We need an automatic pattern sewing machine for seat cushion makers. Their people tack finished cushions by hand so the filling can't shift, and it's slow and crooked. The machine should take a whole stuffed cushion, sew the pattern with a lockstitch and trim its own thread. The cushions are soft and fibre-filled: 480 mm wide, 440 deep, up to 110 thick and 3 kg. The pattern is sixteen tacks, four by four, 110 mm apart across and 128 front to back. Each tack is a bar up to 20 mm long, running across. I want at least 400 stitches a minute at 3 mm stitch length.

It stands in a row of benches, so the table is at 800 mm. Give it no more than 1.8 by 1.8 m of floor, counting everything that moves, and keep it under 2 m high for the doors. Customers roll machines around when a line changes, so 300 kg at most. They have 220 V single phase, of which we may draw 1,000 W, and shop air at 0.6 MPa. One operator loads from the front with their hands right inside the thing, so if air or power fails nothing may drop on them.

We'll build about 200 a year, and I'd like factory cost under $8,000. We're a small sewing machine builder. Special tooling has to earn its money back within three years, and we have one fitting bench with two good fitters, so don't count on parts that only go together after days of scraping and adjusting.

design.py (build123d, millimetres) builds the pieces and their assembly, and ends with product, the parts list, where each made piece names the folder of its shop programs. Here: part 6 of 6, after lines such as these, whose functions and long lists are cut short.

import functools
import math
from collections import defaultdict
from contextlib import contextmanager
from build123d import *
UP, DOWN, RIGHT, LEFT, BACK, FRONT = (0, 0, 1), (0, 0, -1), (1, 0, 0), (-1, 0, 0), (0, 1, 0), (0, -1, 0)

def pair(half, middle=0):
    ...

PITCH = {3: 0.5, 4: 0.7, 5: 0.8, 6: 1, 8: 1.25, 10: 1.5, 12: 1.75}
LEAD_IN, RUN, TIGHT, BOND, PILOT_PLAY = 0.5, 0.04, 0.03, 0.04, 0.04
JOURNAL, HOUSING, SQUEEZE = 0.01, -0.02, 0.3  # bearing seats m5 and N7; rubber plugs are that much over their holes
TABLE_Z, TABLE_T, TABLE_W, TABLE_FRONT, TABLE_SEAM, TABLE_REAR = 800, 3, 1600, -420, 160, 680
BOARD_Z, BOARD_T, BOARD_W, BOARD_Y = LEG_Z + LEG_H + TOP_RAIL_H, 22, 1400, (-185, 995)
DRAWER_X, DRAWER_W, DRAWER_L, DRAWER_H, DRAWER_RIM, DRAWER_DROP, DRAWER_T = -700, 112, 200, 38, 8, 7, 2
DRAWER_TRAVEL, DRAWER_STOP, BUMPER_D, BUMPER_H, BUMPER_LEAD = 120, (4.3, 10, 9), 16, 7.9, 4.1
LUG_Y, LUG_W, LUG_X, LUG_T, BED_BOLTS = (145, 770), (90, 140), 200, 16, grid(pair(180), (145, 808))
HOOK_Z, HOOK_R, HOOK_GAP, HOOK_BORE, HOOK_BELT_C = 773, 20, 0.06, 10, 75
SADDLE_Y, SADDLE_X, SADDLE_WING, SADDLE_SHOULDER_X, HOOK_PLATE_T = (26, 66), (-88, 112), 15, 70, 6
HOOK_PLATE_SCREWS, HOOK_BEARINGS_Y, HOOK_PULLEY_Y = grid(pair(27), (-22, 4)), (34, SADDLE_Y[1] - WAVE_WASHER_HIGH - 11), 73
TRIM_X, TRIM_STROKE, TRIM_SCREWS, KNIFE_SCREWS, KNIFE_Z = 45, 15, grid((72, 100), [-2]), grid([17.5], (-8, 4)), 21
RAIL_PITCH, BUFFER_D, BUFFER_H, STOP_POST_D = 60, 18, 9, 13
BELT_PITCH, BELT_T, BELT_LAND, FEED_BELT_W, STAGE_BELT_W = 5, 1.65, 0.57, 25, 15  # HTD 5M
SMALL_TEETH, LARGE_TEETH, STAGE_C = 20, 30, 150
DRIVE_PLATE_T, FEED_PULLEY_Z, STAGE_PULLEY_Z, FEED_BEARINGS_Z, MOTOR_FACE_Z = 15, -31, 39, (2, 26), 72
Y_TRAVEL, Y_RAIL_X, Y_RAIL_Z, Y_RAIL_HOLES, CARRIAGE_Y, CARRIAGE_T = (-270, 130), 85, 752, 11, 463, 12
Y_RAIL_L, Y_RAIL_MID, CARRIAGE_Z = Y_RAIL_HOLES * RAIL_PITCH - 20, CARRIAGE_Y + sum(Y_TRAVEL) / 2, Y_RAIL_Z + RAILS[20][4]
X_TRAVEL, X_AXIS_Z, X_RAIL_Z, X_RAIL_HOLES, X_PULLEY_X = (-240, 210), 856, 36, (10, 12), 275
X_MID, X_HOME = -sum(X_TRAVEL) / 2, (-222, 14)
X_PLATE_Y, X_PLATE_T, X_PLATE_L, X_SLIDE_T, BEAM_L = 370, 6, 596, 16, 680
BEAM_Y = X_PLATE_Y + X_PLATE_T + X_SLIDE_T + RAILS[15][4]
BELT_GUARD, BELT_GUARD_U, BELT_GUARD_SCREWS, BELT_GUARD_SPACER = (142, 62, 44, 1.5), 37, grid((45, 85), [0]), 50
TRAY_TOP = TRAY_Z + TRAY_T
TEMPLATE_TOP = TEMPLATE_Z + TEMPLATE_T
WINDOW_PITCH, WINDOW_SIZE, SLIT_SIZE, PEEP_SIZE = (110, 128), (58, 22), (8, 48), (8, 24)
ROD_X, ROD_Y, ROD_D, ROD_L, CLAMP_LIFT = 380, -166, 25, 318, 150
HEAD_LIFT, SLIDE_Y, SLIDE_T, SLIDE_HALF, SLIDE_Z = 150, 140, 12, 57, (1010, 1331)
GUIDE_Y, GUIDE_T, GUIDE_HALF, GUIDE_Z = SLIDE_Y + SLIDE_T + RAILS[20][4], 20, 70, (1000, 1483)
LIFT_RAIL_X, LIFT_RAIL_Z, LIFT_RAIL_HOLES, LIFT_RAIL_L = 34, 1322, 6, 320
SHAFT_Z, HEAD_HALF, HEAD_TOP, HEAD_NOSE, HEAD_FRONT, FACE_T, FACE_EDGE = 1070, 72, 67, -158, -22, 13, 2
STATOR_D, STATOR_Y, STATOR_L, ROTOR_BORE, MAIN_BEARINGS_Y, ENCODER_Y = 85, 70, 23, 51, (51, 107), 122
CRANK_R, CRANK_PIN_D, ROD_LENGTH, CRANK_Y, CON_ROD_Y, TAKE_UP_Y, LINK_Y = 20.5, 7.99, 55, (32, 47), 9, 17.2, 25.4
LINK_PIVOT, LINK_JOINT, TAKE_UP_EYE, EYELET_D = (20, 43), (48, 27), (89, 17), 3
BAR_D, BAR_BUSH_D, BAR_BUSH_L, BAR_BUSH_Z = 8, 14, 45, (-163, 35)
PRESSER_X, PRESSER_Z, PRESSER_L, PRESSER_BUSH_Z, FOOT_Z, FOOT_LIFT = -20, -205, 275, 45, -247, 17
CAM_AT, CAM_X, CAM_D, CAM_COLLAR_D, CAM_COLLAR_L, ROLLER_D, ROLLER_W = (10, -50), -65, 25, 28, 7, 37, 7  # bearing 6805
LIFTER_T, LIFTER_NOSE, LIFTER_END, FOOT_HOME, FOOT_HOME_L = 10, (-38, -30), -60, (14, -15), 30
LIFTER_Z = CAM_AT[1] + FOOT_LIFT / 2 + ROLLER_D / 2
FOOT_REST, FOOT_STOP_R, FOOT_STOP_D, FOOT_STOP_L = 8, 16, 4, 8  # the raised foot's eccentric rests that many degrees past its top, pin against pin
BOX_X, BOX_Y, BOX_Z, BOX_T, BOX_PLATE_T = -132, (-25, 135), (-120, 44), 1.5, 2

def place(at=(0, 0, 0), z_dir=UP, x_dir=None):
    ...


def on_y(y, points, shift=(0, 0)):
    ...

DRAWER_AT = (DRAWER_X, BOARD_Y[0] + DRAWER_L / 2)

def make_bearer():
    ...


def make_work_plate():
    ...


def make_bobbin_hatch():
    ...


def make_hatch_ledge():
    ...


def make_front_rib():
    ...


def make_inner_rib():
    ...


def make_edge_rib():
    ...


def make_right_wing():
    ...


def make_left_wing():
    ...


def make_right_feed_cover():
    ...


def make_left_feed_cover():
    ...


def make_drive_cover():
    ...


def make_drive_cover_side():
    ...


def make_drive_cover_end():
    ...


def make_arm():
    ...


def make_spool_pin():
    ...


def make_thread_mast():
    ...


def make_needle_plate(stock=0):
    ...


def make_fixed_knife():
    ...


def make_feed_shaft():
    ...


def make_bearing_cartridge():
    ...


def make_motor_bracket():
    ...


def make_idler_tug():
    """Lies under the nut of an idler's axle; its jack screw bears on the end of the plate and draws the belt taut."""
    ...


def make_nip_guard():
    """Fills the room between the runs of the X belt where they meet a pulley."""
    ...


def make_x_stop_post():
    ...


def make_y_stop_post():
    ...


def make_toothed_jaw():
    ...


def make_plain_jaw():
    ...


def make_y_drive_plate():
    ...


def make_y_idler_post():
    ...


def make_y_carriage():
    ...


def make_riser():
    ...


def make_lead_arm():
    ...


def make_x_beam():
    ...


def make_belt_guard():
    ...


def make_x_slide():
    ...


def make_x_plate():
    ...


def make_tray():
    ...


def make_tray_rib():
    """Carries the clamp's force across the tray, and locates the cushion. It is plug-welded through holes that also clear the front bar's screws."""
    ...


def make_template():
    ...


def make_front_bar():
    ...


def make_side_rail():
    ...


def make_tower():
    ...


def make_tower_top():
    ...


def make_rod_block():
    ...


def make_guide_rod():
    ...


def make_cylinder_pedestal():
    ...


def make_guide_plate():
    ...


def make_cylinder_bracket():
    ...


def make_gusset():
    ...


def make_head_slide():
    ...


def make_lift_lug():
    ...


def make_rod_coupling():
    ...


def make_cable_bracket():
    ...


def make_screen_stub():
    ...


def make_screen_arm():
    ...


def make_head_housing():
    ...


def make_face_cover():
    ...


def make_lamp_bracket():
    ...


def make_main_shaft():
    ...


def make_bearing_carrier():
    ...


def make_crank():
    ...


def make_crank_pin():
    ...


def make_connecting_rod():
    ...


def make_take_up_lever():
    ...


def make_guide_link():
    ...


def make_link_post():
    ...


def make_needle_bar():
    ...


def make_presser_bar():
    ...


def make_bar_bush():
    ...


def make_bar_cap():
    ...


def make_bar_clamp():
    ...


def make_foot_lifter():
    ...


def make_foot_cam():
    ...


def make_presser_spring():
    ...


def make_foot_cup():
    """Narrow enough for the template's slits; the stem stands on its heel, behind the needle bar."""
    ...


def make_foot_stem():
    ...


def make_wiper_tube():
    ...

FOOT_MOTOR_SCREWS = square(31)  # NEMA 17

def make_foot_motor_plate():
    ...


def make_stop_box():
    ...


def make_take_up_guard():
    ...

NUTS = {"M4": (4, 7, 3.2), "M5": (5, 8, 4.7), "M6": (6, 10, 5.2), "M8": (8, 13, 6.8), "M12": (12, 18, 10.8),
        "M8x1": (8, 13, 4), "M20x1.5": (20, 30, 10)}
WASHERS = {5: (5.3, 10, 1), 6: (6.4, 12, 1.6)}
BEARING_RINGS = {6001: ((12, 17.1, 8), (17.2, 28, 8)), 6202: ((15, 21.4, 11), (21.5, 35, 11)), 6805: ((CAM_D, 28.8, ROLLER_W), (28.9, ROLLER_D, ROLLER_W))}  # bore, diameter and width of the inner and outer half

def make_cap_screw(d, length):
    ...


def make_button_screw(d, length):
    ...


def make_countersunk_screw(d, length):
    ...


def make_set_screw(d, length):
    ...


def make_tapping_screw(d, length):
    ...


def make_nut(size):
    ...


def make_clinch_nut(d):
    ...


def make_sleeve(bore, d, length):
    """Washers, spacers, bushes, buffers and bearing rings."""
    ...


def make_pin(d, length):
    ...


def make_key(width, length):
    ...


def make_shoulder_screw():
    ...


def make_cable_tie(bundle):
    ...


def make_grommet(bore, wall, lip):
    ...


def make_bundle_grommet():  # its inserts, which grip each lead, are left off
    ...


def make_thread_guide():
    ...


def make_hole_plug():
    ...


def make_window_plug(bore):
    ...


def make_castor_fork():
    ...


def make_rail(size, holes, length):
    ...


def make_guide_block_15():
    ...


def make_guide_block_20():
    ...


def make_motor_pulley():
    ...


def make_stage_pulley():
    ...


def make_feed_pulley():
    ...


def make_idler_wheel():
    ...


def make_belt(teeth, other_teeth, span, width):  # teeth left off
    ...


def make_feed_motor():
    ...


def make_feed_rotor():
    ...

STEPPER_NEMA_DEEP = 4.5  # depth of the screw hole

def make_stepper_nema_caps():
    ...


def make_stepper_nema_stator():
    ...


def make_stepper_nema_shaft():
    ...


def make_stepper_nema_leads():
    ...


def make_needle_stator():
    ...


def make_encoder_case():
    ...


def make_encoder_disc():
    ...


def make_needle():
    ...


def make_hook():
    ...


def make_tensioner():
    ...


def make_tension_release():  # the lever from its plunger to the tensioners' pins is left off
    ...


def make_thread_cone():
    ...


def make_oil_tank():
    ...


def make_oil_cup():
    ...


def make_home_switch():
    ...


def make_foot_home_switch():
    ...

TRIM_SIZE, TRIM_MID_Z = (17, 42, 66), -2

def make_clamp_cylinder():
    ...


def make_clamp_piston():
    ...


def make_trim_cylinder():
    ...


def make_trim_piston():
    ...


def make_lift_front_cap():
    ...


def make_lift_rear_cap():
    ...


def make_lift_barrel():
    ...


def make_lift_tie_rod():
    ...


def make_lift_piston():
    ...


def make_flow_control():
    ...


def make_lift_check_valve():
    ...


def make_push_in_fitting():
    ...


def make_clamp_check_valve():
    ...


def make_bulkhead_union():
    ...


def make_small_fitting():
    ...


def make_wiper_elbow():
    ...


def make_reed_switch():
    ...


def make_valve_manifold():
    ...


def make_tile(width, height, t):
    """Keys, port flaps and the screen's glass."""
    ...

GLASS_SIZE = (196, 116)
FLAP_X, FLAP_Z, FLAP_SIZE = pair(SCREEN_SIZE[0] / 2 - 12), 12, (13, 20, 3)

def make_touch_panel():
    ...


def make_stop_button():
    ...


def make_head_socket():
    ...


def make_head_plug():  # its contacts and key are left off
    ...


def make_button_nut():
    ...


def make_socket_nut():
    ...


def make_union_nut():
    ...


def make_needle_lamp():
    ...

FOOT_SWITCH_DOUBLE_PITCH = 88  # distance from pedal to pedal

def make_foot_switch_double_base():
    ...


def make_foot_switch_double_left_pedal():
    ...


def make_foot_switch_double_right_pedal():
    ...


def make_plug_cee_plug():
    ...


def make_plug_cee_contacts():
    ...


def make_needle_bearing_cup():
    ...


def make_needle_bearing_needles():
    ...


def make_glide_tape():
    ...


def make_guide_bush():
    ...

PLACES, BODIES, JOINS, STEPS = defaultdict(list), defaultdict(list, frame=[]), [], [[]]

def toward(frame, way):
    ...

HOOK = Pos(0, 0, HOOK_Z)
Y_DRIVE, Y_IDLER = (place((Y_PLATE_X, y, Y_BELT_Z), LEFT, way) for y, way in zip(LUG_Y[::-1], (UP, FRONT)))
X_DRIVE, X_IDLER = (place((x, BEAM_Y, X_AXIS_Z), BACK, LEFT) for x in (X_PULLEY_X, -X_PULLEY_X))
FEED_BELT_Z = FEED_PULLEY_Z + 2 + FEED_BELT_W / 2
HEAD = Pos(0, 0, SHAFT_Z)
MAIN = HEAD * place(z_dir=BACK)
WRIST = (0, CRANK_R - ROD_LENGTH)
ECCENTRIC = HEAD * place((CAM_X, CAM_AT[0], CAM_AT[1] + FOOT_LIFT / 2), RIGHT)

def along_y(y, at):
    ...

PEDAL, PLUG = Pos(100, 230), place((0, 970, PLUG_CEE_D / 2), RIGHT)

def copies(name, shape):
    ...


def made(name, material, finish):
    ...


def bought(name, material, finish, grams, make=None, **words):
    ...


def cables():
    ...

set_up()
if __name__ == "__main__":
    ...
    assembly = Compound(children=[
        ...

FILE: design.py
        *copies("Needle plate", make_needle_plate()),  # Needle plate
        *copies("Fixed knife", make_fixed_knife()),  # Fixed knife
        *copies("Oil tank", make_oil_tank()),  # Oil tank
        *copies("Home switch", make_home_switch()),  # Home switch
        *copies("Y rail", make_rail(20, Y_RAIL_HOLES, Y_RAIL_L)),  # Y rail
        *copies("Y block", make_guide_block_20()),  # Y block
        *copies("Y stop post", make_y_stop_post()),  # Y stop post
        *copies("Buffer", make_sleeve(STOP_POST_D - SQUEEZE, BUFFER_D, BUFFER_H)),  # Buffer
        *copies("Y carriage", make_y_carriage()),  # Y carriage
        *copies("Riser", make_riser()),  # Riser
        *copies("Plain jaw", make_plain_jaw()),  # Plain jaw
        *copies("Toothed jaw", make_toothed_jaw()),  # Toothed jaw
        *copies("Y drive plate", make_y_drive_plate()),  # Y drive plate
        *copies("Feed shaft", make_feed_shaft()),  # Feed shaft
        *copies("Bearing 6001 inner", make_sleeve(*BEARING_RINGS[6001][0])),  # Bearing 6001 inner
        *copies("Bearing 6001 outer", make_sleeve(*BEARING_RINGS[6001][1])),  # Bearing 6001 outer
        *copies("Key 4x16", make_key(4, 16)),  # Key 4x16
        *copies("Bearing cartridge", make_bearing_cartridge()),  # Bearing cartridge
        *copies("Feed pulley", make_feed_pulley()),  # Feed pulley
        *copies("Stage pulley", make_stage_pulley()),  # Stage pulley
        *copies("Motor bracket", make_motor_bracket()),  # Motor bracket
        *copies("Feed motor", make_feed_motor()),  # Feed motor
        *copies("Feed rotor", make_feed_rotor()),  # Feed rotor
        *copies("Stage belt", make_belt(LARGE_TEETH, SMALL_TEETH, STAGE_C, STAGE_BELT_W)),  # Stage belt
        *copies("Y idler post", make_y_idler_post()),  # Y idler post
        *copies("Idler hub", make_sleeve(8.1, 21.9, 27)),  # Idler hub
        *copies("Idler wheel", make_idler_wheel()),  # Idler wheel
        *copies("Idler tug", make_idler_tug()),  # Idler tug
        *copies("Y belt", make_belt(SMALL_TEETH, SMALL_TEETH, LUG_Y[1] - LUG_Y[0], FEED_BELT_W)),  # Y belt
        *copies("X beam", make_x_beam()),  # X beam
        *copies("Lower X rail", make_rail(15, X_RAIL_HOLES[0], X_RAIL_HOLES[0] * RAIL_PITCH - 20)),  # Lower X rail
        *copies("Lower X block", make_guide_block_15()),  # Lower X block
        *copies("Upper X rail", make_rail(15, X_RAIL_HOLES[1], BEAM_L)),  # Upper X rail
        *copies("Upper X block", make_guide_block_15()),  # Upper X block
        *copies("X stop post", make_x_stop_post()),  # X stop post
        *copies("Guard spacer", make_sleeve(5.3, 10, BELT_GUARD_SPACER)),  # Guard spacer
        *copies("Belt guard", make_belt_guard()),  # Belt guard
        *copies("X belt", make_belt(SMALL_TEETH, SMALL_TEETH, 2 * X_PULLEY_X, FEED_BELT_W)),  # X belt
        *copies("Nip guard", make_nip_guard()),  # Nip guard
        *copies("X slide", make_x_slide()),  # X slide
        *copies("X plate", make_x_plate()),  # X plate
        *copies("Lead arm", make_lead_arm()),  # Lead arm
        *copies("Arm", make_arm()),  # Arm
        *copies("Window plug", make_window_plug(0)),  # Window plug
        *copies("Window grommet", make_window_plug(24)),  # Window grommet
        *copies("Bundle grommet", make_bundle_grommet()),  # Bundle grommet
        *copies("Thread mast", make_thread_mast()),  # Thread mast
        *copies("Spool pin", make_spool_pin()),  # Spool pin
        *copies("Thread cone", make_thread_cone()),  # Thread cone
        *copies("Valve manifold", make_valve_manifold()),  # Valve manifold
        *copies("Drive cover", make_drive_cover()),  # Drive cover
        *copies("Drive cover end", make_drive_cover_end()),  # Drive cover end
        *copies("Drive cover side", make_drive_cover_side()),  # Drive cover side
        *copies("Bearer", make_bearer()),  # Bearer
        *copies("Work plate", make_work_plate()),  # Work plate
        *copies("Front rib", make_front_rib()),  # Front rib
        *copies("Inner rib", make_inner_rib()),  # Inner rib
        *copies("Edge rib", make_edge_rib()),  # Edge rib
        *copies("Hatch ledge", make_hatch_ledge()),  # Hatch ledge
        *copies("Bobbin hatch", make_bobbin_hatch()),  # Bobbin hatch
        *copies("Left feed cover", make_left_feed_cover()),  # Left feed cover
        *copies("Right feed cover", make_right_feed_cover()),  # Right feed cover
        *copies("Left wing", make_left_wing()),  # Left wing
        *copies("Right wing", make_right_wing()),  # Right wing
        *copies("Tray", make_tray()),  # Tray
        *copies("Tray rib", make_tray_rib()),  # Tray rib
        *copies("Glide tape", make_glide_tape()),  # Glide tape
        *copies("Rod block", make_rod_block()),  # Rod block
        *copies("Clamp cylinder", make_clamp_cylinder()),  # Clamp cylinder
        *copies("Clamp piston", make_clamp_piston()),  # Clamp piston
        *copies("Reed switch", make_reed_switch()),  # Reed switch
        *copies("Clamp check valve", make_clamp_check_valve()),  # Clamp check valve
        *copies("Push-in fitting", make_push_in_fitting()),  # Push-in fitting
        *copies("Cylinder pedestal", make_cylinder_pedestal()),  # Cylinder pedestal
        *copies("Template", make_template()),  # Template
        *copies("Front bar", make_front_bar()),  # Front bar
        *copies("Clinch nut M5", make_clinch_nut(5)),  # Clinch nut M5
        *copies("Side rail", make_side_rail()),  # Side rail
        *copies("Tower", make_tower()),  # Tower
        *copies("Guide bush", make_guide_bush()),  # Guide bush
        *copies("Guide rod", make_guide_rod()),  # Guide rod
        *copies("Tower top", make_tower_top()),  # Tower top
        *copies("Guide plate", make_guide_plate()),  # Guide plate
        *copies("Lift rail", make_rail(20, LIFT_RAIL_HOLES, LIFT_RAIL_L)),  # Lift rail
        *copies("Lift block", make_guide_block_20()),  # Lift block
        *copies("Thread guide", make_thread_guide()),  # Thread guide
        *copies("Cable bracket", make_cable_bracket()),  # Cable bracket
        *copies("Head housing", make_head_housing()),  # Head housing
        *copies("Needle stator", make_needle_stator()),  # Needle stator
        *copies("Main shaft", make_main_shaft()),  # Main shaft
        *copies("Needle rotor", make_sleeve(ROTOR_BORE, 61.8, STATOR_L)),  # Needle rotor
        *copies("Key 4x10", make_key(4, 10)),  # Key 4x10
        *copies("Bearing carrier", make_bearing_carrier()),  # Bearing carrier
        *copies("Encoder disc", make_encoder_disc()),  # Encoder disc
        *copies("Encoder case", make_encoder_case()),  # Encoder case
        *copies("Link post", make_link_post()),  # Link post
        *copies("Crank", make_crank()),  # Crank
        *copies("Crank washer", make_sleeve(4.3, 16, 1.5)),  # Crank washer
        *copies("Take-up lever", make_take_up_lever()),  # Take-up lever
        *copies("Needle cup", make_needle_bearing_cup()),  # Needle cup
        *copies("Needle cage", make_needle_bearing_needles()),  # Needle cage
        *copies("Dowel 6x10", make_pin(6, 10)),  # Dowel 6x10
        *copies("Dowel 4x10", make_pin(4, 10)),  # Dowel 4x10
        *copies("Thread eyelet", make_sleeve(1.6, EYELET_D - BOND, 4)),  # Thread eyelet
        *copies("Guide link", make_guide_link()),  # Guide link
        *copies("Pin bush", make_sleeve(6.03, 10 + TIGHT, 6)),  # Pin bush
        *copies("Shoulder screw", make_shoulder_screw()),  # Shoulder screw
        *copies("Connecting rod", make_connecting_rod()),  # Connecting rod
        *copies("Crank pin", make_crank_pin()),  # Crank pin
        *copies("Hole plug", make_hole_plug()),  # Hole plug
        *copies("Bar clamp", make_bar_clamp()),  # Bar clamp
        *copies("Bar bush", make_bar_bush()),  # Bar bush
        *copies("Needle bar", make_needle_bar()),  # Needle bar
        *copies("Bar cap", make_bar_cap()),  # Bar cap
        *copies("Presser bush", make_sleeve(8.01, BAR_BUSH_D + TIGHT, 16)),  # Presser bush
        *copies("Foot motor plate", make_foot_motor_plate()),  # Foot motor plate
        *copies("Lead grommet", make_grommet(5, BOX_PLATE_T, 1.5)),  # Lead grommet
        *copies("Foot motor", make_stepper_nema_caps()),  # Foot motor
        *copies("Foot stator", make_stepper_nema_stator()),  # Foot stator
        *copies("Foot motor leads", make_stepper_nema_leads()),  # Foot motor leads
        *copies("Foot rotor", make_stepper_nema_shaft()),  # Foot rotor
        *copies("Foot cam", make_foot_cam()),  # Foot cam
        *copies("Foot stop", make_pin(FOOT_STOP_D, FOOT_STOP_L)),  # Foot stop
        *copies("Bearing 6805 inner", make_sleeve(*BEARING_RINGS[6805][0])),  # Bearing 6805 inner
        *copies("Bearing 6805 outer", make_sleeve(*BEARING_RINGS[6805][1])),  # Bearing 6805 outer
        *copies("Foot home switch", make_foot_home_switch()),  # Foot home switch
        *copies("Foot lifter", make_foot_lifter()),  # Foot lifter
        *copies("Presser spring", make_presser_spring()),  # Presser spring
        *copies("Presser bar", make_presser_bar()),  # Presser bar
        *copies("Foot cup", make_foot_cup()),  # Foot cup
        *copies("Foot stem", make_foot_stem()),  # Foot stem
        *copies("Needle", make_needle()),  # Needle
        *copies("Face cover", make_face_cover()),  # Face cover
        *copies("Stop box", make_stop_box()),  # Stop box
        *copies("Wiper tube", make_wiper_tube()),  # Wiper tube
        *copies("Wiper elbow", make_wiper_elbow()),  # Wiper elbow
        *copies("Head socket", make_head_socket()),  # Head socket
        *copies("Socket nut", make_socket_nut()),  # Socket nut
        *copies("Bulkhead union", make_bulkhead_union()),  # Bulkhead union
        *copies("Union nut", make_union_nut()),  # Union nut
        *copies("Stop button", make_stop_button()),  # Stop button
        *copies("Button nut", make_button_nut()),  # Button nut
        *copies("Take-up guard", make_take_up_guard()),  # Take-up guard
        *copies("Oil cup", make_oil_cup()),  # Oil cup
        *copies("Tension release", make_tension_release()),  # Tension release
        *copies("Tensioner", make_tensioner()),  # Tensioner
        *copies("Lamp bracket", make_lamp_bracket()),  # Lamp bracket
        *copies("Needle lamp", make_needle_lamp()),  # Needle lamp
        *copies("Head slide", make_head_slide()),  # Head slide
        *copies("Cylinder bracket", make_cylinder_bracket()),  # Cylinder bracket
        *copies("Gusset", make_gusset()),  # Gusset
        *copies("Lift front cap", make_lift_front_cap()),  # Lift front cap
        *copies("Lift barrel", make_lift_barrel()),  # Lift barrel
        *copies("Lift tie rod", make_lift_tie_rod()),  # Lift tie rod
        *copies("Lift rear cap", make_lift_rear_cap()),  # Lift rear cap
        *copies("Lift piston", make_lift_piston()),  # Lift piston
        *copies("Lift check valve", make_lift_check_valve()),  # Lift check valve
        *copies("Flow control", make_flow_control()),  # Flow control
        *copies("Rod coupling", make_rod_coupling()),  # Rod coupling
        *copies("Lift lug", make_lift_lug()),  # Lift lug
        *copies("Screen stub", make_screen_stub()),  # Screen stub
        *copies("Screen arm", make_screen_arm()),  # Screen arm
        *copies("Touch panel", make_touch_panel()),  # Touch panel
        *copies("Panel glass", make_tile(*GLASS_SIZE, 1.5)),  # Panel glass
        *copies("USB flap", make_tile(*FLAP_SIZE)),  # USB flap
        *copies("Card flap", make_tile(*FLAP_SIZE)),  # Card flap
        *copies("Head plug", make_head_plug()),  # Head plug
        *copies("Hose tie", make_cable_tie(14.5)),  # Hose tie
        *copies("Bundle tie", make_cable_tie(24)),  # Bundle tie
        *copies("Lead tie", make_cable_tie(9.5)),  # Lead tie
        *copies("Pedal base", make_foot_switch_double_base()),  # Pedal base
        *copies("Left pedal", make_foot_switch_double_left_pedal()),  # Left pedal
        *copies("Right pedal", make_foot_switch_double_right_pedal()),  # Right pedal
        *copies("Mains plug", make_plug_cee_plug()),  # Mains plug
        *copies("Plug contacts", make_plug_cee_contacts()),  # Plug contacts
        *copies("Button screw M3x5", make_button_screw(3, 5)),  # Button screw M3x5
        *copies("Button screw M3x6", make_button_screw(3, 6)),  # Button screw M3x6
        *copies("Button screw M3x12", make_button_screw(3, 12)),  # Button screw M3x12
        *copies("Button screw M4x6", make_button_screw(4, 6)),  # Button screw M4x6
        *copies("Button screw M4x8", make_button_screw(4, 8)),  # Button screw M4x8
        *copies("Button screw M4x10", make_button_screw(4, 10)),  # Button screw M4x10
        *copies("Button screw M4x30", make_button_screw(4, 30)),  # Button screw M4x30
        *copies("Button screw M5x12", make_button_screw(5, 12)),  # Button screw M5x12
        *copies("Button screw M5x16", make_button_screw(5, 16)),  # Button screw M5x16
        *copies("Button screw M6x10", make_button_screw(6, 10)),  # Button screw M6x10
        *copies("Button screw M6x16", make_button_screw(6, 16)),  # Button screw M6x16
        *copies("Button screw M6x30", make_button_screw(6, 30)),  # Button screw M6x30
        *copies("Button screw M8x12", make_button_screw(8, 12)),  # Button screw M8x12
        *copies("Button screw M8x20", make_button_screw(8, 20)),  # Button screw M8x20
        *copies("Button screw M8x35", make_button_screw(8, 35)),  # Button screw M8x35
        *copies("Button screw M8x55", make_button_screw(8, 55)),  # Button screw M8x55
        *copies("Cap screw M3x25", make_cap_screw(3, 25)),  # Cap screw M3x25
        *copies("Cap screw M4x12", make_cap_screw(4, 12)),  # Cap screw M4x12
        *copies("Cap screw M4x16", make_cap_screw(4, 16)),  # Cap screw M4x16
        *copies("Cap screw M4x20", make_cap_screw(4, 20)),  # Cap screw M4x20
        *copies("Cap screw M4x25", make_cap_screw(4, 25)),  # Cap screw M4x25
        *copies("Cap screw M4x35", make_cap_screw(4, 35)),  # Cap screw M4x35
        *copies("Cap screw M5x8", make_cap_screw(5, 8)),  # Cap screw M5x8
        *copies("Cap screw M5x12", make_cap_screw(5, 12)),  # Cap screw M5x12
        *copies("Cap screw M5x16", make_cap_screw(5, 16)),  # Cap screw M5x16
        *copies("Cap screw M5x20", make_cap_screw(5, 20)),  # Cap screw M5x20
        *copies("Cap screw M5x35", make_cap_screw(5, 35)),  # Cap screw M5x35
        *copies("Cap screw M5x60", make_cap_screw(5, 60)),  # Cap screw M5x60

        *copies("Cap screw M6x20", make_cap_screw(6, 20)),  # Cap screw M6x20
        *copies("Cap screw M6x25", make_cap_screw(6, 25)),  # Cap screw M6x25
        *copies("Cap screw M6x30", make_cap_screw(6, 30)),  # Cap screw M6x30
        *copies("Cap screw M6x50", make_cap_screw(6, 50)),  # Cap screw M6x50
        *copies("Cap screw M8x16", make_cap_screw(8, 16)),  # Cap screw M8x16
        *copies("Cap screw M8x25", make_cap_screw(8, 25)),  # Cap screw M8x25
        *copies("Cap screw M8x30", make_cap_screw(8, 30)),  # Cap screw M8x30
        *copies("Cap screw M8x35", make_cap_screw(8, 35)),  # Cap screw M8x35
        *copies("Cap screw M8x45", make_cap_screw(8, 45)),  # Cap screw M8x45
        *copies("Cap screw M8x60", make_cap_screw(8, 60)),  # Cap screw M8x60
        *copies("Cap screw M10x25", make_cap_screw(10, 25)),  # Cap screw M10x25
        *copies("Cap screw M10x40", make_cap_screw(10, 40)),  # Cap screw M10x40
        *copies("Countersunk screw M4x10", make_countersunk_screw(4, 10)),  # Countersunk screw M4x10
        *copies("Countersunk screw M4x12", make_countersunk_screw(4, 12)),  # Countersunk screw M4x12
        *copies("Countersunk screw M4x16", make_countersunk_screw(4, 16)),  # Countersunk screw M4x16
        *copies("Countersunk screw M6x20", make_countersunk_screw(6, 20)),  # Countersunk screw M6x20
        *copies("Set screw M3x3", make_set_screw(3, 3)),  # Set screw M3x3
        *copies("Set screw M3x6", make_set_screw(3, 6)),  # Set screw M3x6
        *copies("Set screw M4x6", make_set_screw(4, 6)),  # Set screw M4x6
        *copies("Set screw M5x6", make_set_screw(5, 6)),  # Set screw M5x6
        *copies("Set screw M6x12", make_set_screw(6, 12)),  # Set screw M6x12
        *copies("Tapping screw 4.2x19", make_tapping_screw(4.2, 19)),  # Tapping screw 4.2x19
        *copies("Nut M4", make_nut("M4")),  # Nut M4
        *copies("Nut M5", make_nut("M5")),  # Nut M5
        *copies("Nut M6", make_nut("M6")),  # Nut M6
        *copies("Nut M8", make_nut("M8")),  # Nut M8
        *copies("Nut M8x1", make_nut("M8x1")),  # Nut M8x1
        *copies("Nut M12", make_nut("M12")),  # Nut M12
        *copies("Nut M20x1.5", make_nut("M20x1.5")),  # Nut M20x1.5
        *copies("Washer M5", make_sleeve(*WASHERS[5])),  # Washer M5
        *copies("Washer M6", make_sleeve(*WASHERS[6])),  # Washer M6
    ])

    STAND_PAINT, HEAD_PAINT = "#dcd8c4 paint", "#e9e6dc paint"
    MADE = [
        ("mild steel S235", STAND_PAINT, ["Foot beam", "Left leg", "Right leg", "Leg stiffener", "Top rail", "Cross tube", "Pedal bar", "Castor plate"]),
        ("steel DC01", STAND_PAINT, ["Cross panel", "Drawer runner", "Control box", "Control lid", "Hook guard"]),
        ("steel DC01", HEAD_PAINT, ["Drive cover", "Drive cover end", "Drive cover side", "Stop box", "Belt guard", "Lamp bracket"]),
        ("cast iron", HEAD_PAINT, ["Bed", "Arm", "Head housing"]),
        ("aluminium 6061-T6", HEAD_PAINT, ["Face cover"]),
        ("aluminium 5052-H32", "aluminium", ["Bearer", "Cable bracket", "Front rib", "Inner rib", "Edge rib", "Hatch ledge"]),
        ("plywood", "light grey paint", ["Table board"]),
        ("ABS", "grey plastic", ["Drawer"]),
        ("stainless steel 304", "#5d5e5a paint", ["Work plate", "Bobbin hatch", "Left wing", "Right wing"]),
        ("phenolic laminate", "#f5d935 plastic", ["Left feed cover", "Right feed cover"]),
        ("stainless steel 304", "stainless steel", ["Tray", "Tray rib", "Template", "Take-up guard", "Foot cup", "Foot stem", "Wiper tube", "Thread mast", "Spool pin"]),
        ("aluminium 6061-T6", "anodised aluminium", ["Hook saddle", "Motor bracket", "Bearing cartridge", "Toothed jaw", "Plain jaw", "Y drive plate", "Y idler post",
            "Y carriage", "Riser", "X beam", "X slide", "Tower", "Tower top", "Rod block", "Guide plate", "Cylinder bracket", "Gusset", "Bearing carrier", "Bar cap",
            "Screen stub", "Screen arm", "Nip guard"]),
        ("aluminium 7075-T6", "aluminium", ["Connecting rod", "Take-up lever", "Guide link", "Lift lug", "Head slide"]),
        ("mild steel S235", "zinc steel", ["Hook motor plate", "Basket finger", "X plate", "Side rail", "Foot motor plate", "Bed pad", "Idler tug", "Lead arm"]),
        ("mild steel S235", "nickel", ["Front bar"]),
        ("mild steel S235", "black paint", ["Cylinder pedestal"]),
        ("steel C45", "nickel", ["Rod coupling"]),
        ("steel C45", "blackened steel", ["Crank", "Bar clamp", "Link post", "X stop post", "Y stop post"]),
        ("alloy steel 42CrMo4", "steel", ["Main shaft", "Hook shaft", "Feed shaft", "Foot cam"]),
        ("case-hardening steel 16MnCr5", "ground steel", ["Crank pin"]),
        ("hardened shaft steel", "ground steel", ["Guide rod", "Needle bar", "Presser bar"]),
        ("tool steel O1", "ground steel", ["Needle plate", "Fixed knife", "Moving knife"]),
        ("phosphor bronze", "bronze", ["Bar bush"]),
        ("brass C360", "brass", ["Foot lifter"]),
        ("spring steel", "steel", ["Presser spring"]),
        ("FR4", "green", ["Main board"]),
    ]
    SCREW_STANDARDS = {"Cap": ("ISO4762", "blackened steel"), "Button": ("ISO7380", "zinc steel"), "Countersunk": ("ISO10642", "zinc steel"),
                       "Set": ("ISO4026", "blackened steel"), "Tapping": ("TAPPING", "zinc steel")}
    P_CLIP = "P-clip 8 mm, band 12 wide, rubber-lined steel, M5"
    CABLE_GLAND = "cable gland M16 x 1.5, cable 4.5 to 10 mm, nylon, IP68"
    CASTOR = "swivel castor 75 x 32 polyurethane, M12 x 25, brake, 150 kg"
    POWER_SWITCH = "push-button motor switch with overload trip and two cable glands, 250 V 10 A"
    ROTARY_HOOK = "large rotary sewing hook with basket, bobbin case and bobbin"
    HOOK_SERVO = "AC servo motor 60 flange, 220 V 400 W, 1.27 N m, 17 bit encoder"
    FEED_STEPPER = "closed-loop stepper motor NEMA 34, 86 x 80, keyed shaft 14, 4.5 N m, 6 A"
    FOOT_STEPPER = "NEMA stepper motor 17, 42 x 48, D shaft 5, 0.55 N m"
    NEEDLE_SERVO = "frameless servo motor 85 x 23, bore 51, 220 V 550 W, 1.8 N m"
    ENCODER = "kit encoder 40, bore 8, 2500 lines with index, 5 V"
    IDLER = "toothed idler HTD 5M, 20 teeth, 25 mm belt, with two ball bearings"
    TRIM_CYLINDER = "twin-rod air cylinder 10 x 15"
    CLAMP_CYLINDER = "twin-rod air cylinder 32 x 150"
    LIFT_CYLINDER = "ISO 15552 tie-rod air cylinder 100 x 150, cushioned"
    NEEDLE_BEARING = "drawn cup needle bearing HK0808, 8 x 12 x 8, greased"
    FOOT_SWITCH = "double foot switch, momentary, 15 A 250 V, 182 x 134"
    MAINS_PLUG = "European mains plug CEE 7/7, 16 A, 3 m cord 3 x 1.5 mm2"
    TOUCH_PANEL = "9 inch touch panel with pattern store, USB and brass M4 inserts, 24 V 8 W"
    Y_GUIDE = "profile rail and two carriages 20, standard, 640 long, 17.8 kN"
    LIFT_GUIDE = "profile rail and two carriages 20, standard, 320 long, 17.8 kN"
    LOWER_X_GUIDE = "profile rail and two carriages 15, standard, 580 long, 11.4 kN"
    UPPER_X_GUIDE = "profile rail and two carriages 15, standard, 680 long, 11.4 kN"
    PIECES = {
        **{name: made(name, material, finish) for material, finish, names in MADE for name in names},
        **{name: {"bought": f"{standard} {name.split()[-1]}", "finish": finish} for kind, (standard, finish) in SCREW_STANDARDS.items() for name in PLACES if name.startswith(f"{kind} screw ")},
        **{f"Nut {size}": {"bought": f"ISO4035 {size}" if "x" in size else f"ISO4032 {size}"} for size in NUTS},
        **{f"Washer M{d}": {"bought": f"ISO7089 M{d}"} for d in WASHERS},
        "Castor fork": bought(CASTOR, "steel", "black paint", 450, make_castor_fork),
        "Castor wheel": bought(CASTOR, "polyurethane", "black plastic", 140),
        "Tube plug": bought("ribbed end plug for square tube 60 x 60 x 2", "LDPE", "black plastic", 24),
        "Air unit": bought("air filter with soft-start valve, two regulators, gauges and pressure switch, G1/4", "aluminium", "dark grey paint", 650),
        "Power switch": bought(POWER_SWITCH, "ABS V0", "#e4dfd8 plastic", 260),
        "Off key": bought(POWER_SWITCH, "ABS V0", "#c0121e plastic", 3),
        "On key": bought(POWER_SWITCH, "ABS V0", "#124a26 plastic", 3),
        "Standoff": {"bought": "STANDOFF M3x10"},
        "Clinch stud": {"bought": "STUD M5x12"},
        "Box grommet": bought("rubber grommet 28 x 32 x 1.5", "rubber", "black rubber", 3),
        "Lead grommet": bought("rubber grommet 5 x 9 x 2", "rubber", "black rubber", 0.5),
        "Clinch nut M4": {"bought": "CLINCH M4"},
        "Clinch nut M5": {"bought": "CLINCH M5"},
        "Bundle grommet": bought("split rubber cable grommet 52 x 80 with gripping inserts", "rubber", "black rubber", 25),
        "Cable gland": bought(CABLE_GLAND, "PA6", "light grey plastic", 3.3, threads=[{"male": True, "d": 16, "pitch": 1.5, "from": (0, 0, 1), "to": (0, 0, -7)}]),
        "Gland seal": bought(CABLE_GLAND, "rubber", "black rubber", 1),
        "Gland dome nut": bought(CABLE_GLAND, "PA6", "light grey plastic", 2.1),
        "Gland nut": bought(CABLE_GLAND, "PA6", "light grey plastic", 1.3, threads=[{"male": False, "d": 16, "pitch": 1.5, "from": (0, 0, -2), "to": (0, 0, -7)}]),
        "Cord clip": bought(P_CLIP, "steel", "zinc steel", 4.9),
        "Cord clip liner": bought(P_CLIP, "rubber", "black rubber", 0.9),
        "Thread guide": bought("thread guide pin M4 with polished eye", "steel", "chrome", 3, make_thread_guide),
        "Small fitting": bought("push-in pneumatic fitting M5, 4 mm tube, straight, 10 bar", "brass", "nickel", 7.7, make_small_fitting),
        "Wiper elbow": bought("push-in union elbow, 4 mm tube", "acetal", "black plastic", 4),
        "Hook guard spacer": bought("spacer sleeve 4.3 x 8 x 25", "aluminium", "aluminium", 2.4),
        "Fan": bought("fan 80 x 25, 24 V 2 W", "PBT-GF30", "black plastic", 80),
        "Servo drive": bought("AC servo drive 220 V, 3 A, 9 A peak, with index output", "aluminium", "dark grey plastic", 800),
        "Feed drive": bought("closed-loop stepper drive 48 V, 7 A peak", "aluminium", "black paint", 520),
        "Foot drive": bought("stepper drive 24 V, 2.2 A peak", "aluminium", "black paint", 110),
        "Supply 24 V": bought("enclosed power supply 24 V 108 W, 4.5 A, fused", "aluminium", "aluminium", 300),
        "Supply 48 V": bought("enclosed power supply 48 V 350 W, 7.3 A, fused", "aluminium", "aluminium", 760),
        "Mains filter": bought("mains filter 250 V 10 A with fuse", "steel", "zinc steel", 120),
        "Contactor": bought("contactor, 3 poles, 250 V 12 A, coil 24 V DC", "PA6 V0", "grey plastic", 220),
        "Dowel 6x16": {"bought": "ISO2338 6x16"},
        "Dowel 6x10": {"bought": "ISO2338 6x10"},
        "Dowel 4x10": {"bought": "ISO2338 4x10"},
        "Foot stop": bought("self-clinching pilot pin 4 x 8", "hardened steel", "zinc steel", 0.8),
        "Bearing 6001 inner": {"bought": "BEARING 6001"},
        "Bearing 6001 outer": {"bought": "BEARING 6001"},
        "Bearing 6202 inner": {"bought": "BEARING 6202"},
        "Bearing 6202 outer": {"bought": "BEARING 6202"},
        "Bearing 6805 inner": {"bought": "BEARING 6805"},
        "Bearing 6805 outer": {"bought": "BEARING 6805"},
        "Key 5x16": bought("parallel key DIN6885 A 5 x 5 x 16, steel C45", "steel C45", "steel", 3),
        "Key 4x16": bought("parallel key DIN6885 A 4 x 4 x 16, steel C45", "steel C45", "steel", 2),
        "Key 4x10": bought("parallel key DIN6885 A 4 x 4 x 10, steel C45", "steel C45", "steel", 1.2),
        "Shaft seal": bought("rotary shaft seal 15 x 26 x 7, type A, nbr", "rubber NBR", "black rubber", 4),
        "Hook motor": bought(HOOK_SERVO, "aluminium", "black paint", 950),
        "Hook rotor": bought(HOOK_SERVO, "steel", "ground steel", 350),
        "Motor pulley": bought("timing pulley HTD 5M, 20 teeth, 15 mm belt, bore 14, keyway", "aluminium", "aluminium", 30, make_motor_pulley),
        "Stage pulley": bought("timing pulley HTD 5M, 30 teeth, 15 mm belt, bore 12, keyway", "aluminium", "aluminium", 80, make_stage_pulley),
        "Feed pulley": bought("timing pulley HTD 5M, 20 teeth, 25 mm belt, bore 12, keyway", "aluminium", "aluminium", 44, make_feed_pulley),
        "Idler wheel": bought(IDLER, "aluminium", "aluminium", 35),
        "Idler hub": bought(IDLER, "steel", "steel", 30),
        "Hook belt": bought("timing belt round-tooth 5 mm, 15 wide, endless, 250 long", "rubber", "black rubber", 13, flexible=True),
        "Stage belt": bought("timing belt round-tooth 5 mm, 15 wide, endless, 425 long", "rubber", "black rubber", 22, flexible=True),
        "Y belt": bought("timing belt round-tooth 5 mm, 25 wide, endless, 1350 long", "rubber", "black rubber", 114, flexible=True),
        "X belt": bought("timing belt round-tooth 5 mm, 25 wide, endless, 1200 long", "rubber", "black rubber", 102, flexible=True),
        "Hook": bought(ROTARY_HOOK, "hardened steel", "chrome", 65, make_hook),
        "Hook basket": bought(ROTARY_HOOK, "hardened steel", "chrome", 35),
        "Bobbin case": bought(ROTARY_HOOK, "hardened steel", "chrome", 20),
        "Bobbin": bought(ROTARY_HOOK, "aluminium", "aluminium", 5),
        "Trim cylinder": bought(TRIM_CYLINDER, "aluminium", "anodised aluminium", 105, make_trim_cylinder),
        "Trim piston": bought(TRIM_CYLINDER, "steel", "chrome", 45, make_trim_piston),
        "Oil tank": bought("wick-feed oiler 20 ml with filler neck, M6", "PA6", "#d9b44a plastic", 30, make_oil_tank),
        "Home switch": bought("inductive proximity switch M8 x 1, 24 V, 3 mm on all metals", "brass", "nickel", 20, make_home_switch),
        "Y rail": bought(Y_GUIDE, "bearing steel", "ground steel", 1410),
        "Y block": bought(Y_GUIDE, "bearing steel", "ground steel", 300, make_guide_block_20),
        "Lift rail": bought(LIFT_GUIDE, "bearing steel", "ground steel", 710),
        "Lift block": bought(LIFT_GUIDE, "bearing steel", "ground steel", 300, make_guide_block_20),
        "Lower X rail": bought(LOWER_X_GUIDE, "bearing steel", "ground steel", 840),
        "Lower X block": bought(LOWER_X_GUIDE, "bearing steel", "ground steel", 180, make_guide_block_15),
        "Upper X rail": bought(UPPER_X_GUIDE, "bearing steel", "ground steel", 990),
        "Upper X block": bought(UPPER_X_GUIDE, "bearing steel", "ground steel", 180, make_guide_block_15),
        "Buffer": bought("rubber buffer ring 13 x 18 x 9", "rubber", "black rubber", 1.4),
        "Feed motor": bought(FEED_STEPPER, "laminated steel", "black paint", 1850),
        "Feed rotor": bought(FEED_STEPPER, "steel", "ground steel", 650),
        "Thread cone": bought("cone of polyester sewing thread", "polyester", "white", 220, prop=True),
        "Valve manifold": bought("pneumatic manifold with two 5/3 exhaust-centre and two 5/2 solenoid valves and exhaust throttles, 24 V DC 3 W", "aluminium", "anodised aluminium", 1100),
        "Glide tape": bought("self-adhesive nylon glide tape 20 x 0.5", "PA6", "white plastic", 6.4),
        "Clamp cylinder": bought(CLAMP_CYLINDER, "aluminium", "anodised aluminium", 1500, make_clamp_cylinder),
        "Clamp piston": bought(CLAMP_CYLINDER, "steel", "black paint", 1000, make_clamp_piston),
        "Reed switch": bought("reed switch for a cylinder T groove, 24 V 100 mA", "PA6", "black plastic", 5, make_reed_switch),
        "Push-in fitting": bought("push-in run tee G1/8, 6 mm tube, 4 mm branch", "brass", "nickel", 18, make_push_in_fitting),
        "Guide bush": bought("flanged linear plain bearing 25 x 40 x 59, PTFE-lined, self-aligning", "steel", "nickel", 420),
        "Needle stator": bought(NEEDLE_SERVO, "laminated silicon steel", "copper", 460),
        "Needle rotor": bought(NEEDLE_SERVO, "steel ring with neodymium magnets", "nickel", 190),
        "Encoder case": bought(ENCODER, "PC", "black plastic", 18),
        "Encoder disc": bought(ENCODER, "aluminium", "aluminium", 8, make_encoder_disc),
        "Crank washer": bought("large washer 4.3 x 16 x 1.5", "steel", "zinc steel", 2),
        "Needle cup": bought(NEEDLE_BEARING, "case-hardened sheet steel", "bright steel", 1.49),
        "Needle cage": bought(NEEDLE_BEARING, "bearing steel 100Cr6", "bright steel", 1.22),
        "Pin bush": bought("sintered bronze bush 6 x 10 x 6", "sintered bronze", "bronze", 2),
        "Presser bush": bought("sintered bronze bush 8 x 14 x 16", "sintered bronze", "bronze", 11),
        "Shoulder screw": bought("shoulder screw 6 x 6, M5", "alloy steel", "blackened steel", 5, make_shoulder_screw),
        "Hole plug": bought("rubber hole plug 14", "rubber", "grey rubber", 2),
        "Needle": bought("sewing needle system 190, size 21", "hardened steel", "chrome", 0.6),
        "Foot motor": bought(FOOT_STEPPER, "die-cast aluminium", "aluminium", 53.2,
                             threads=[{"male": False, "d": 3, "pitch": PITCH[3], "from": (*at, 0), "to": (*at, -STEPPER_NEMA_DEEP)} for at in FOOT_MOTOR_SCREWS]),
        "Foot stator": bought(FOOT_STEPPER, "laminated steel", "black paint", 312.6),
        "Foot motor leads": bought(FOOT_STEPPER, "copper wire in pvc", "red plastic", 0.23),
        "Foot rotor": bought(FOOT_STEPPER, "stainless steel 303", "ground steel", 4.1),
        "Stop button": bought("square latching stop button 16 mm, 2 NC, 24 V 3 A", "PC", "#d0141e plastic", 10, make_stop_button),
        "Button nut": bought("panel nut M16 x 1", "PA6", "black plastic", 1, make_button_nut),
        "Tensioner": bought("thread tension assembly with discs, release pin, check spring and nut, M6", "steel", "chrome", 35, make_tensioner),
        "Needle lamp": bought("LED needle lamp 24 V 1 W", "PC", "white plastic", 8),
        "Lift front cap": bought(LIFT_CYLINDER, "aluminium", "black paint", 1150, make_lift_front_cap),
        "Lift rear cap": bought(LIFT_CYLINDER, "aluminium", "black paint", 1000, make_lift_rear_cap),
        "Lift barrel": bought(LIFT_CYLINDER, "aluminium", "anodised aluminium", 450),
        "Lift tie rod": bought(LIFT_CYLINDER, "steel", "chrome", 205, make_lift_tie_rod),
        "Lift piston": bought(LIFT_CYLINDER, "chromed steel C45", "chrome", 1750, make_lift_piston),
        "Flow control": bought("one-way flow control elbow G1/2, 8 mm tube", "brass", "black plastic", 90, make_flow_control),
        "Touch panel": bought(TOUCH_PANEL, "ABS", "#b4b5c0 plastic", 850, make_touch_panel),
        "Panel glass": bought(TOUCH_PANEL, "glass", "#6f7080 plastic", 85),
        "USB flap": bought(TOUCH_PANEL, "TPE", "black plastic", 1),
        "Card flap": bought(TOUCH_PANEL, "TPE", "black plastic", 1),
        "Pedal base": bought(FOOT_SWITCH, "ABS", "black plastic", 459),
        "Left pedal": bought(FOOT_SWITCH, "ABS", "grey plastic", 46),
        "Right pedal": bought(FOOT_SWITCH, "ABS", "grey plastic", 46),
        "Mains plug": bought(MAINS_PLUG, "PVC", "black plastic", 370),
        "Plug contacts": bought(MAINS_PLUG, "brass, nickel plated", "nickel", 7),
        "Window plug": bought("rubber blanking plug 56", "rubber", "black rubber", 14),
        "Window grommet": bought("rubber cable grommet 56, opening 24", "rubber", "black rubber", 13),
        "Earth lug": bought("ring terminal M5, angled, 6 mm2", "copper", "tin", 3),
        "Earth lock washer": bought("serrated lock washer 5.3 x 10", "spring steel", "zinc steel", 0.4),
        "Guard spacer": bought("spacer sleeve 5.3 x 10 x 50", "aluminium", "aluminium", 8),
        "Thread eyelet": bought("polished thread eyelet 1.6 x 3 x 4", "hardened steel", "chrome", 0.15),
        "Drawer stop": bought("nylon spacer sleeve 4.3 x 10 x 9", "PA6", "white plastic", 0.7),
        "Drawer bumper": bought("self-adhesive rubber bumper, domed, 16 x 7.9", "rubber", "black rubber", 1.3),
        "Shim pack": bought("pack of slotted levelling shims 35 x 30, slot 9, 0.05 to 1 thick", "stainless steel", "stainless steel", 13),
        "Large washer": bought("large washer ISO 7093, 8.4 x 24 x 2", "steel", "zinc steel", 6.2),
        "Wave washer": bought("wave spring washer for bearing 6202, 34.6 x 29 x 0.4, 60 N", "spring steel", "bright steel", 0.88, flexible=True),
        "Clamp check valve": bought("pilot-operated check valve G1/8, 6 mm tube, 4 mm pilot", "brass", "nickel", 28, make_clamp_check_valve),
        "Lift check valve": bought("flow control elbow with pilot-operated check valve G1/2, 8 mm tube, 4 mm pilot", "brass", "black plastic", 110, make_lift_check_valve),
        "Foot home switch": bought("inductive proximity switch M8 x 1, 30 long, 24 V, 3 mm on all metals", "brass", "nickel", 10, make_foot_home_switch),
        "Head socket": bought("circular panel socket M28, 30 poles, keyed, leading earth contact, 250 V 5 A", "PA6", "black plastic", 28, make_head_socket),
        "Head plug": bought("circular cable plug M28, 30 poles, keyed, with cable clamp, 250 V 5 A", "PA6", "black plastic", 50, make_head_plug),
        "Socket nut": bought("panel nut M28 x 1.5", "PA6", "black plastic", 1.5, make_socket_nut),
        "Bulkhead union": bought("push-in bulkhead union M12 x 1, 4 mm tube", "brass", "nickel", 15, make_bulkhead_union),
        "Union nut": bought("panel nut M12 x 1", "brass", "nickel", 2.7, make_union_nut),
        "Oil cup": bought("wick-feed oil cup with lid, M6", "brass", "nickel", 7, make_oil_cup),
        "Tension release": bought("thread tension release plate with lever and solenoid 24 V 4 W", "steel", HEAD_PAINT, 160),
        "Hose tie": bought("cable tie 3.6 x 140", "PA6", "white plastic", 0.4),
        "Bundle tie": bought("cable tie 3.6 x 200", "PA6", "white plastic", 0.6),
        "Lead tie": bought("cable tie 3.6 x 100", "PA6", "white plastic", 0.35),
    }

    def slide(name, on, moves, at, axis, span, **words):
        return {"name": name, "type": "slide", "on": on, "moves": moves, "at": at, "axis": axis, "range": span, **words}

    def hinge(name, on, frame, **words):
        return {"name": name, "type": "hinge", "on": on, "moves": name, "at": tuple(frame.position), "axis": toward(frame, UP), **words}

    def belted(follows, drive, between, belt):
        return {"follows": follows, "drive": drive, "between": between, "belt": belt}

    TURN_A_MM = 360 / (SMALL_TEETH * BELT_PITCH)

    product = {
        "name": "Lifting-head CNC cushion tacker",
        "yearly": 200,
        "pieces": PIECES,
        "bodies": dict(BODIES),
        "joins": JOINS,
        # Each doweled pair is screwed together on the fitting bench, reamed through both pieces and kept as a pair.
        "tolerances": {"together": [["Bed", "Hook saddle"], ["Bed", "Arm"], ["Arm", "Guide plate"], ["Head housing", "Head slide"]]},
        "joints": [
            slide("Y feed", "frame", "carriage", (Y_RAIL_X, CARRIAGE_Y, CARRIAGE_Z), BACK, Y_TRAVEL),
            slide("X feed", "carriage", "tray", (X_MID, BEAM_Y - 10, X_AXIS_Z), RIGHT, X_TRAVEL),
            slide("clamp", "tray", "template", (ROD_X, ROD_Y, TEMPLATE_TOP), UP, (0, CLAMP_LIFT), after={"head lift": HEAD_LIFT}),
            slide("head lift", "frame", "head", (0, GUIDE_Y - 10, LIFT_RAIL_Z), UP, (0, HEAD_LIFT)),
            hinge("main shaft", "head", MAIN * Pos(0, 0, STATOR_Y)),
            hinge("rod", "main shaft", along_y(CON_ROD_Y + 4, (0, CRANK_R))),
            {"name": "needle bar", "type": "slide", "on": "head", "moves": "needle bar", "at": (0, 0, SHAFT_Z), "axis": UP},
            hinge("take-up", "main shaft", along_y(TAKE_UP_Y + 4, (0, CRANK_R))),
            hinge("guide link", "head", along_y(LINK_Y + 3, LINK_PIVOT)),
            hinge("foot cam", "head", HEAD * place((CAM_X, *CAM_AT), RIGHT), range=(-FOOT_REST, 180)),
            hinge("cam roller", "foot cam", ECCENTRIC * Pos(0, 0, CAM_COLLAR_L + ROLLER_W / 2)),
            slide("foot", "head", "foot", (PRESSER_X, 0, SHAFT_Z), UP, (-FOOT_LIFT, 0)),
            hinge("hook", "frame", HOOK * place((0, HOOK_BEARINGS_Y[1], 0), BACK)),
            hinge("hook motor", "frame", HOOK * place((0, SADDLE_Y[1], -HOOK_BELT_C), BACK)),
            slide("trimmer", "frame", "knife", (TRIM_X, KNIFE_SCREWS[0][0], HOOK_Z + TRIM_MID_Z), LEFT, (0, TRIM_STROKE)),
            *[hinge(f"{axis} {name}", on, frame) for axis, on, drive, end in (("Y", "frame", Y_DRIVE, Y_IDLER), ("X", "carriage", X_DRIVE, X_IDLER))
              for name, frame in (("shaft", drive), ("motor", drive * Pos(STAGE_C, 0, MOTOR_FACE_Z)), ("idler", end * Pos(0, 0, FEED_BELT_Z)))],
            slide("drawer", "frame", "drawer", (*DRAWER_AT, BOARD_Z - DRAWER_DROP), FRONT, (0, DRAWER_TRAVEL)),
            *[hinge(f"{side} pedal", "frame", PEDAL * place((x, 48, 26), RIGHT), range=(0, 3.7), holds_by="hand") for side, x in zip(("left", "right"), pair(FOOT_SWITCH_DOUBLE_PITCH / 2))],
        ],
        "loops": [{"between": ["rod", "needle bar"], "at": on_y(CON_ROD_Y + 4, [WRIST], (0, SHAFT_Z))[0], "axis": BACK},
                  {"between": ["take-up", "guide link"], "at": on_y(LINK_Y + 3, [LINK_JOINT], (0, SHAFT_Z))[0], "axis": BACK}],
        "couples": [
            belted("hook motor", "hook", ["Motor pulley-2", "Motor pulley-1"], "Hook belt-1"),
            {"follows": "Y shaft", "drive": "Y feed", "ratio": TURN_A_MM, "between": ["Feed pulley-1", "Toothed jaw-1"]},  # through the Y belt, which the jaws clamp
            belted("Y motor", "Y shaft", ["Motor pulley-3", "Stage pulley-1"], "Stage belt-1"),
            belted("Y idler", "Y shaft", ["Idler wheel-1", "Feed pulley-1"], "Y belt-1"),
            {"follows": "X shaft", "drive": "X feed", "ratio": TURN_A_MM, "between": ["Feed pulley-2", "Toothed jaw-2"]},  # through the X belt, which the jaws clamp
            belted("X motor", "X shaft", ["Motor pulley-4", "Stage pulley-2"], "Stage belt-2"),
            belted("X idler", "X shaft", ["Idler wheel-2", "Feed pulley-2"], "X belt-1"),
        ],
        "followers": [{"joint": "foot", "between": ["Foot lifter-1", "Bearing 6805 outer-1"], "toward": -1}],
        "bends": [["Drawer bumper-1", "Drawer-1"]],
        "springs": [{"copy": "Presser spring-1", "from": ["foot", (PRESSER_X, 0, SHAFT_Z + LIFTER_Z + LIFTER_T)], "to": ["head", (PRESSER_X, 0, SHAFT_Z + PRESSER_BUSH_Z)]}],
        "stops": [{"joint": joint, "at": at, "between": between} for joint, at, *between in (
            ("Y feed", Y_TRAVEL[0], "Y block-1", "Buffer-1"), ("Y feed", Y_TRAVEL[1], "Y block-2", "Buffer-2"),
            ("X feed", X_TRAVEL[0], "Upper X block-1", "Buffer-5"), ("X feed", X_TRAVEL[1], "Upper X block-2", "Buffer-6"),
            ("clamp", 0, "Clamp piston-1", "Clamp cylinder-1"), ("clamp", CLAMP_LIFT, "Clamp piston-1", "Clamp cylinder-1"),
            ("head lift", 0, "Lift piston-1", "Lift front cap-1"), ("head lift", HEAD_LIFT, "Lift piston-1", "Lift rear cap-1"),
            ("trimmer", 0, "Trim piston-1", "Trim cylinder-1"), ("trimmer", TRIM_STROKE, "Trim piston-1", "Trim cylinder-1"),
            ("foot cam", -FOOT_REST, "Dowel 4x10-1", "Foot stop-1"),
            ("drawer", 0, "Drawer-1", "Drawer runner-1"), ("drawer", DRAWER_TRAVEL, "Drawer-1", "Drawer stop-1"))],
        # The head lifts between windows. Programs stay within X +-185; beyond, where a tower nears the head, the feed only creeps while the pedal is held.
        "drives": [
            {"joint": "Y feed", "by": ["Feed motor-1", "Feed rotor-1"], "rated": 210, "peak": 420, "speed": 300},  # stepper, belt stage of 20 to 30 teeth, 100 mm a turn
            {"joint": "X feed", "by": ["Feed motor-2", "Feed rotor-2"], "rated": 210, "peak": 420, "speed": 300},
            {"joint": "clamp", "by": ["Clamp cylinder-1", "Clamp piston-1"], "rated": 1000, "peak": 1450, "speed": 150},  # both cylinders together, at 0.4 and 0.6 MPa
            {"joint": "head lift", "by": ["Lift barrel-1", "Lift piston-1"], "rated": 3000, "peak": 4400, "speed": 200},  # air holds the piston on its cap; the head hangs in the coupling
            {"joint": "main shaft", "by": ["Needle stator-1", "Needle rotor-1"], "rated": 1.8, "peak": 5.4, "speed": 9000},  # 1500 turns a minute at most
            {"joint": "hook", "by": ["Hook motor-1", "Hook rotor-1"], "rated": 1.27, "peak": 3.8, "speed": 18000},  # the controller homes it on its index and couples it to the main shaft, two turns to one
            {"joint": "foot cam", "by": ["Foot motor-1", "Foot rotor-1"], "rated": 0.3, "peak": 0.55, "speed": 4500},
            {"joint": "trimmer", "by": ["Trim cylinder-1", "Trim piston-1"], "rated": 42, "peak": 60, "speed": 200},
        ],
        "tools": [{"on": "Tray-1", "at": (0, WINDOW_PITCH[1] / 2, TRAY_TOP), "payload_kg": 3}],
        "carries": [{"on": ["Tray-1"], "newtons": 30}],
        # 220 V, 5 A: wall cord, power switch with overload trip, filter; from there the 24 V supply and, through the contactor, both servo drives and the 48 V supply.
        # 48 V, 7.3 A: both feed drives, each with one hybrid cable to its stepper (6 A a phase) and encoder.
        # 24 V, 4.5 A: main board, touch panel, fan and lamp; through the stop button, all coils (1.1 A); through the contactor's third pole, the foot drive. 5 V, 1 A: made on the main board.
        # Needle servo: first servo drive, by a power lead and an encoder lead through the arm. Hook servo: second servo drive, by a hybrid cable. Both brake electrically.
        # Each servo drive gives its encoder's index to the main board; after every stop both shafts home on it, needle first, before the head may come down.
        # Head: one keyed plug on the stop box for needle servo, encoder, foot stepper, foot home switch, tension release, lamp, stop button and earth.
        # Earth: a stud in the control box, with bonds to its lid and to lugs on bed, right leg, table bearers and head.
        # Home switches of X, Y and foot, reed switches, pressure switch and pedal: inputs of the main board.
        # The stop button's contact feeds the contactor's coil and every valve coil. It so cuts the five motors, and the valves of head lift and clamp centre
        # and vent the closing air; check valves on the cylinders keep head and clamp from falling, and the knife goes back.
        # The clamp closes only while its pedal is held; the head comes down only once both reed switches report the clamp shut.
        # The clamp opens only once the lift's upper reed switch and the foot's home switch report head and foot up.
        # Air, 0.6 MPa: filter, soft-start valve, one regulator for the clamp valve (0.4 MPa shuts on a fibre-filled cushion) and one for the valves of head lift, trimmer and wiper.
        "cables": cables(),
        "order": STEPS[0],
        "show": [
            {"move": {"head lift": HEAD_LIFT}, "seconds": 0.8},
            {"move": {"clamp": 120, "Y feed": -150}, "seconds": 0.9},
            {"move": {"clamp": 0, "Y feed": -WINDOW_PITCH[1] * 2, "X feed": -WINDOW_PITCH[0] * 1.5}, "seconds": 0.9},
            {"move": {"head lift": 0, "foot cam": 180}, "seconds": 0.8},
            {"move": {"main shaft": 720, "hook": 1440}, "seconds": 0.8, "steady": True},
            {"move": {"X feed": -10 - WINDOW_PITCH[0] * 1.5}, "seconds": 0.15},
            {"move": {"main shaft": 1440, "hook": 2880}, "seconds": 0.8, "steady": True},
            {"move": {"trimmer": TRIM_STROKE}, "seconds": 0.2},
            {"move": {"trimmer": 0, "foot cam": 0, "head lift": 60}, "seconds": 0.4},
            {"move": {"X feed": WINDOW_PITCH[0] * 1.5, "Y feed": 0}, "seconds": 1.2},
            {"move": {"X feed": 0, "head lift": 0}, "seconds": 0.6},
        ],
        "spec": {"grams": 250000, "size": [TABLE_W, None, 1790], "volts": 220, "watts": 1000},
    }
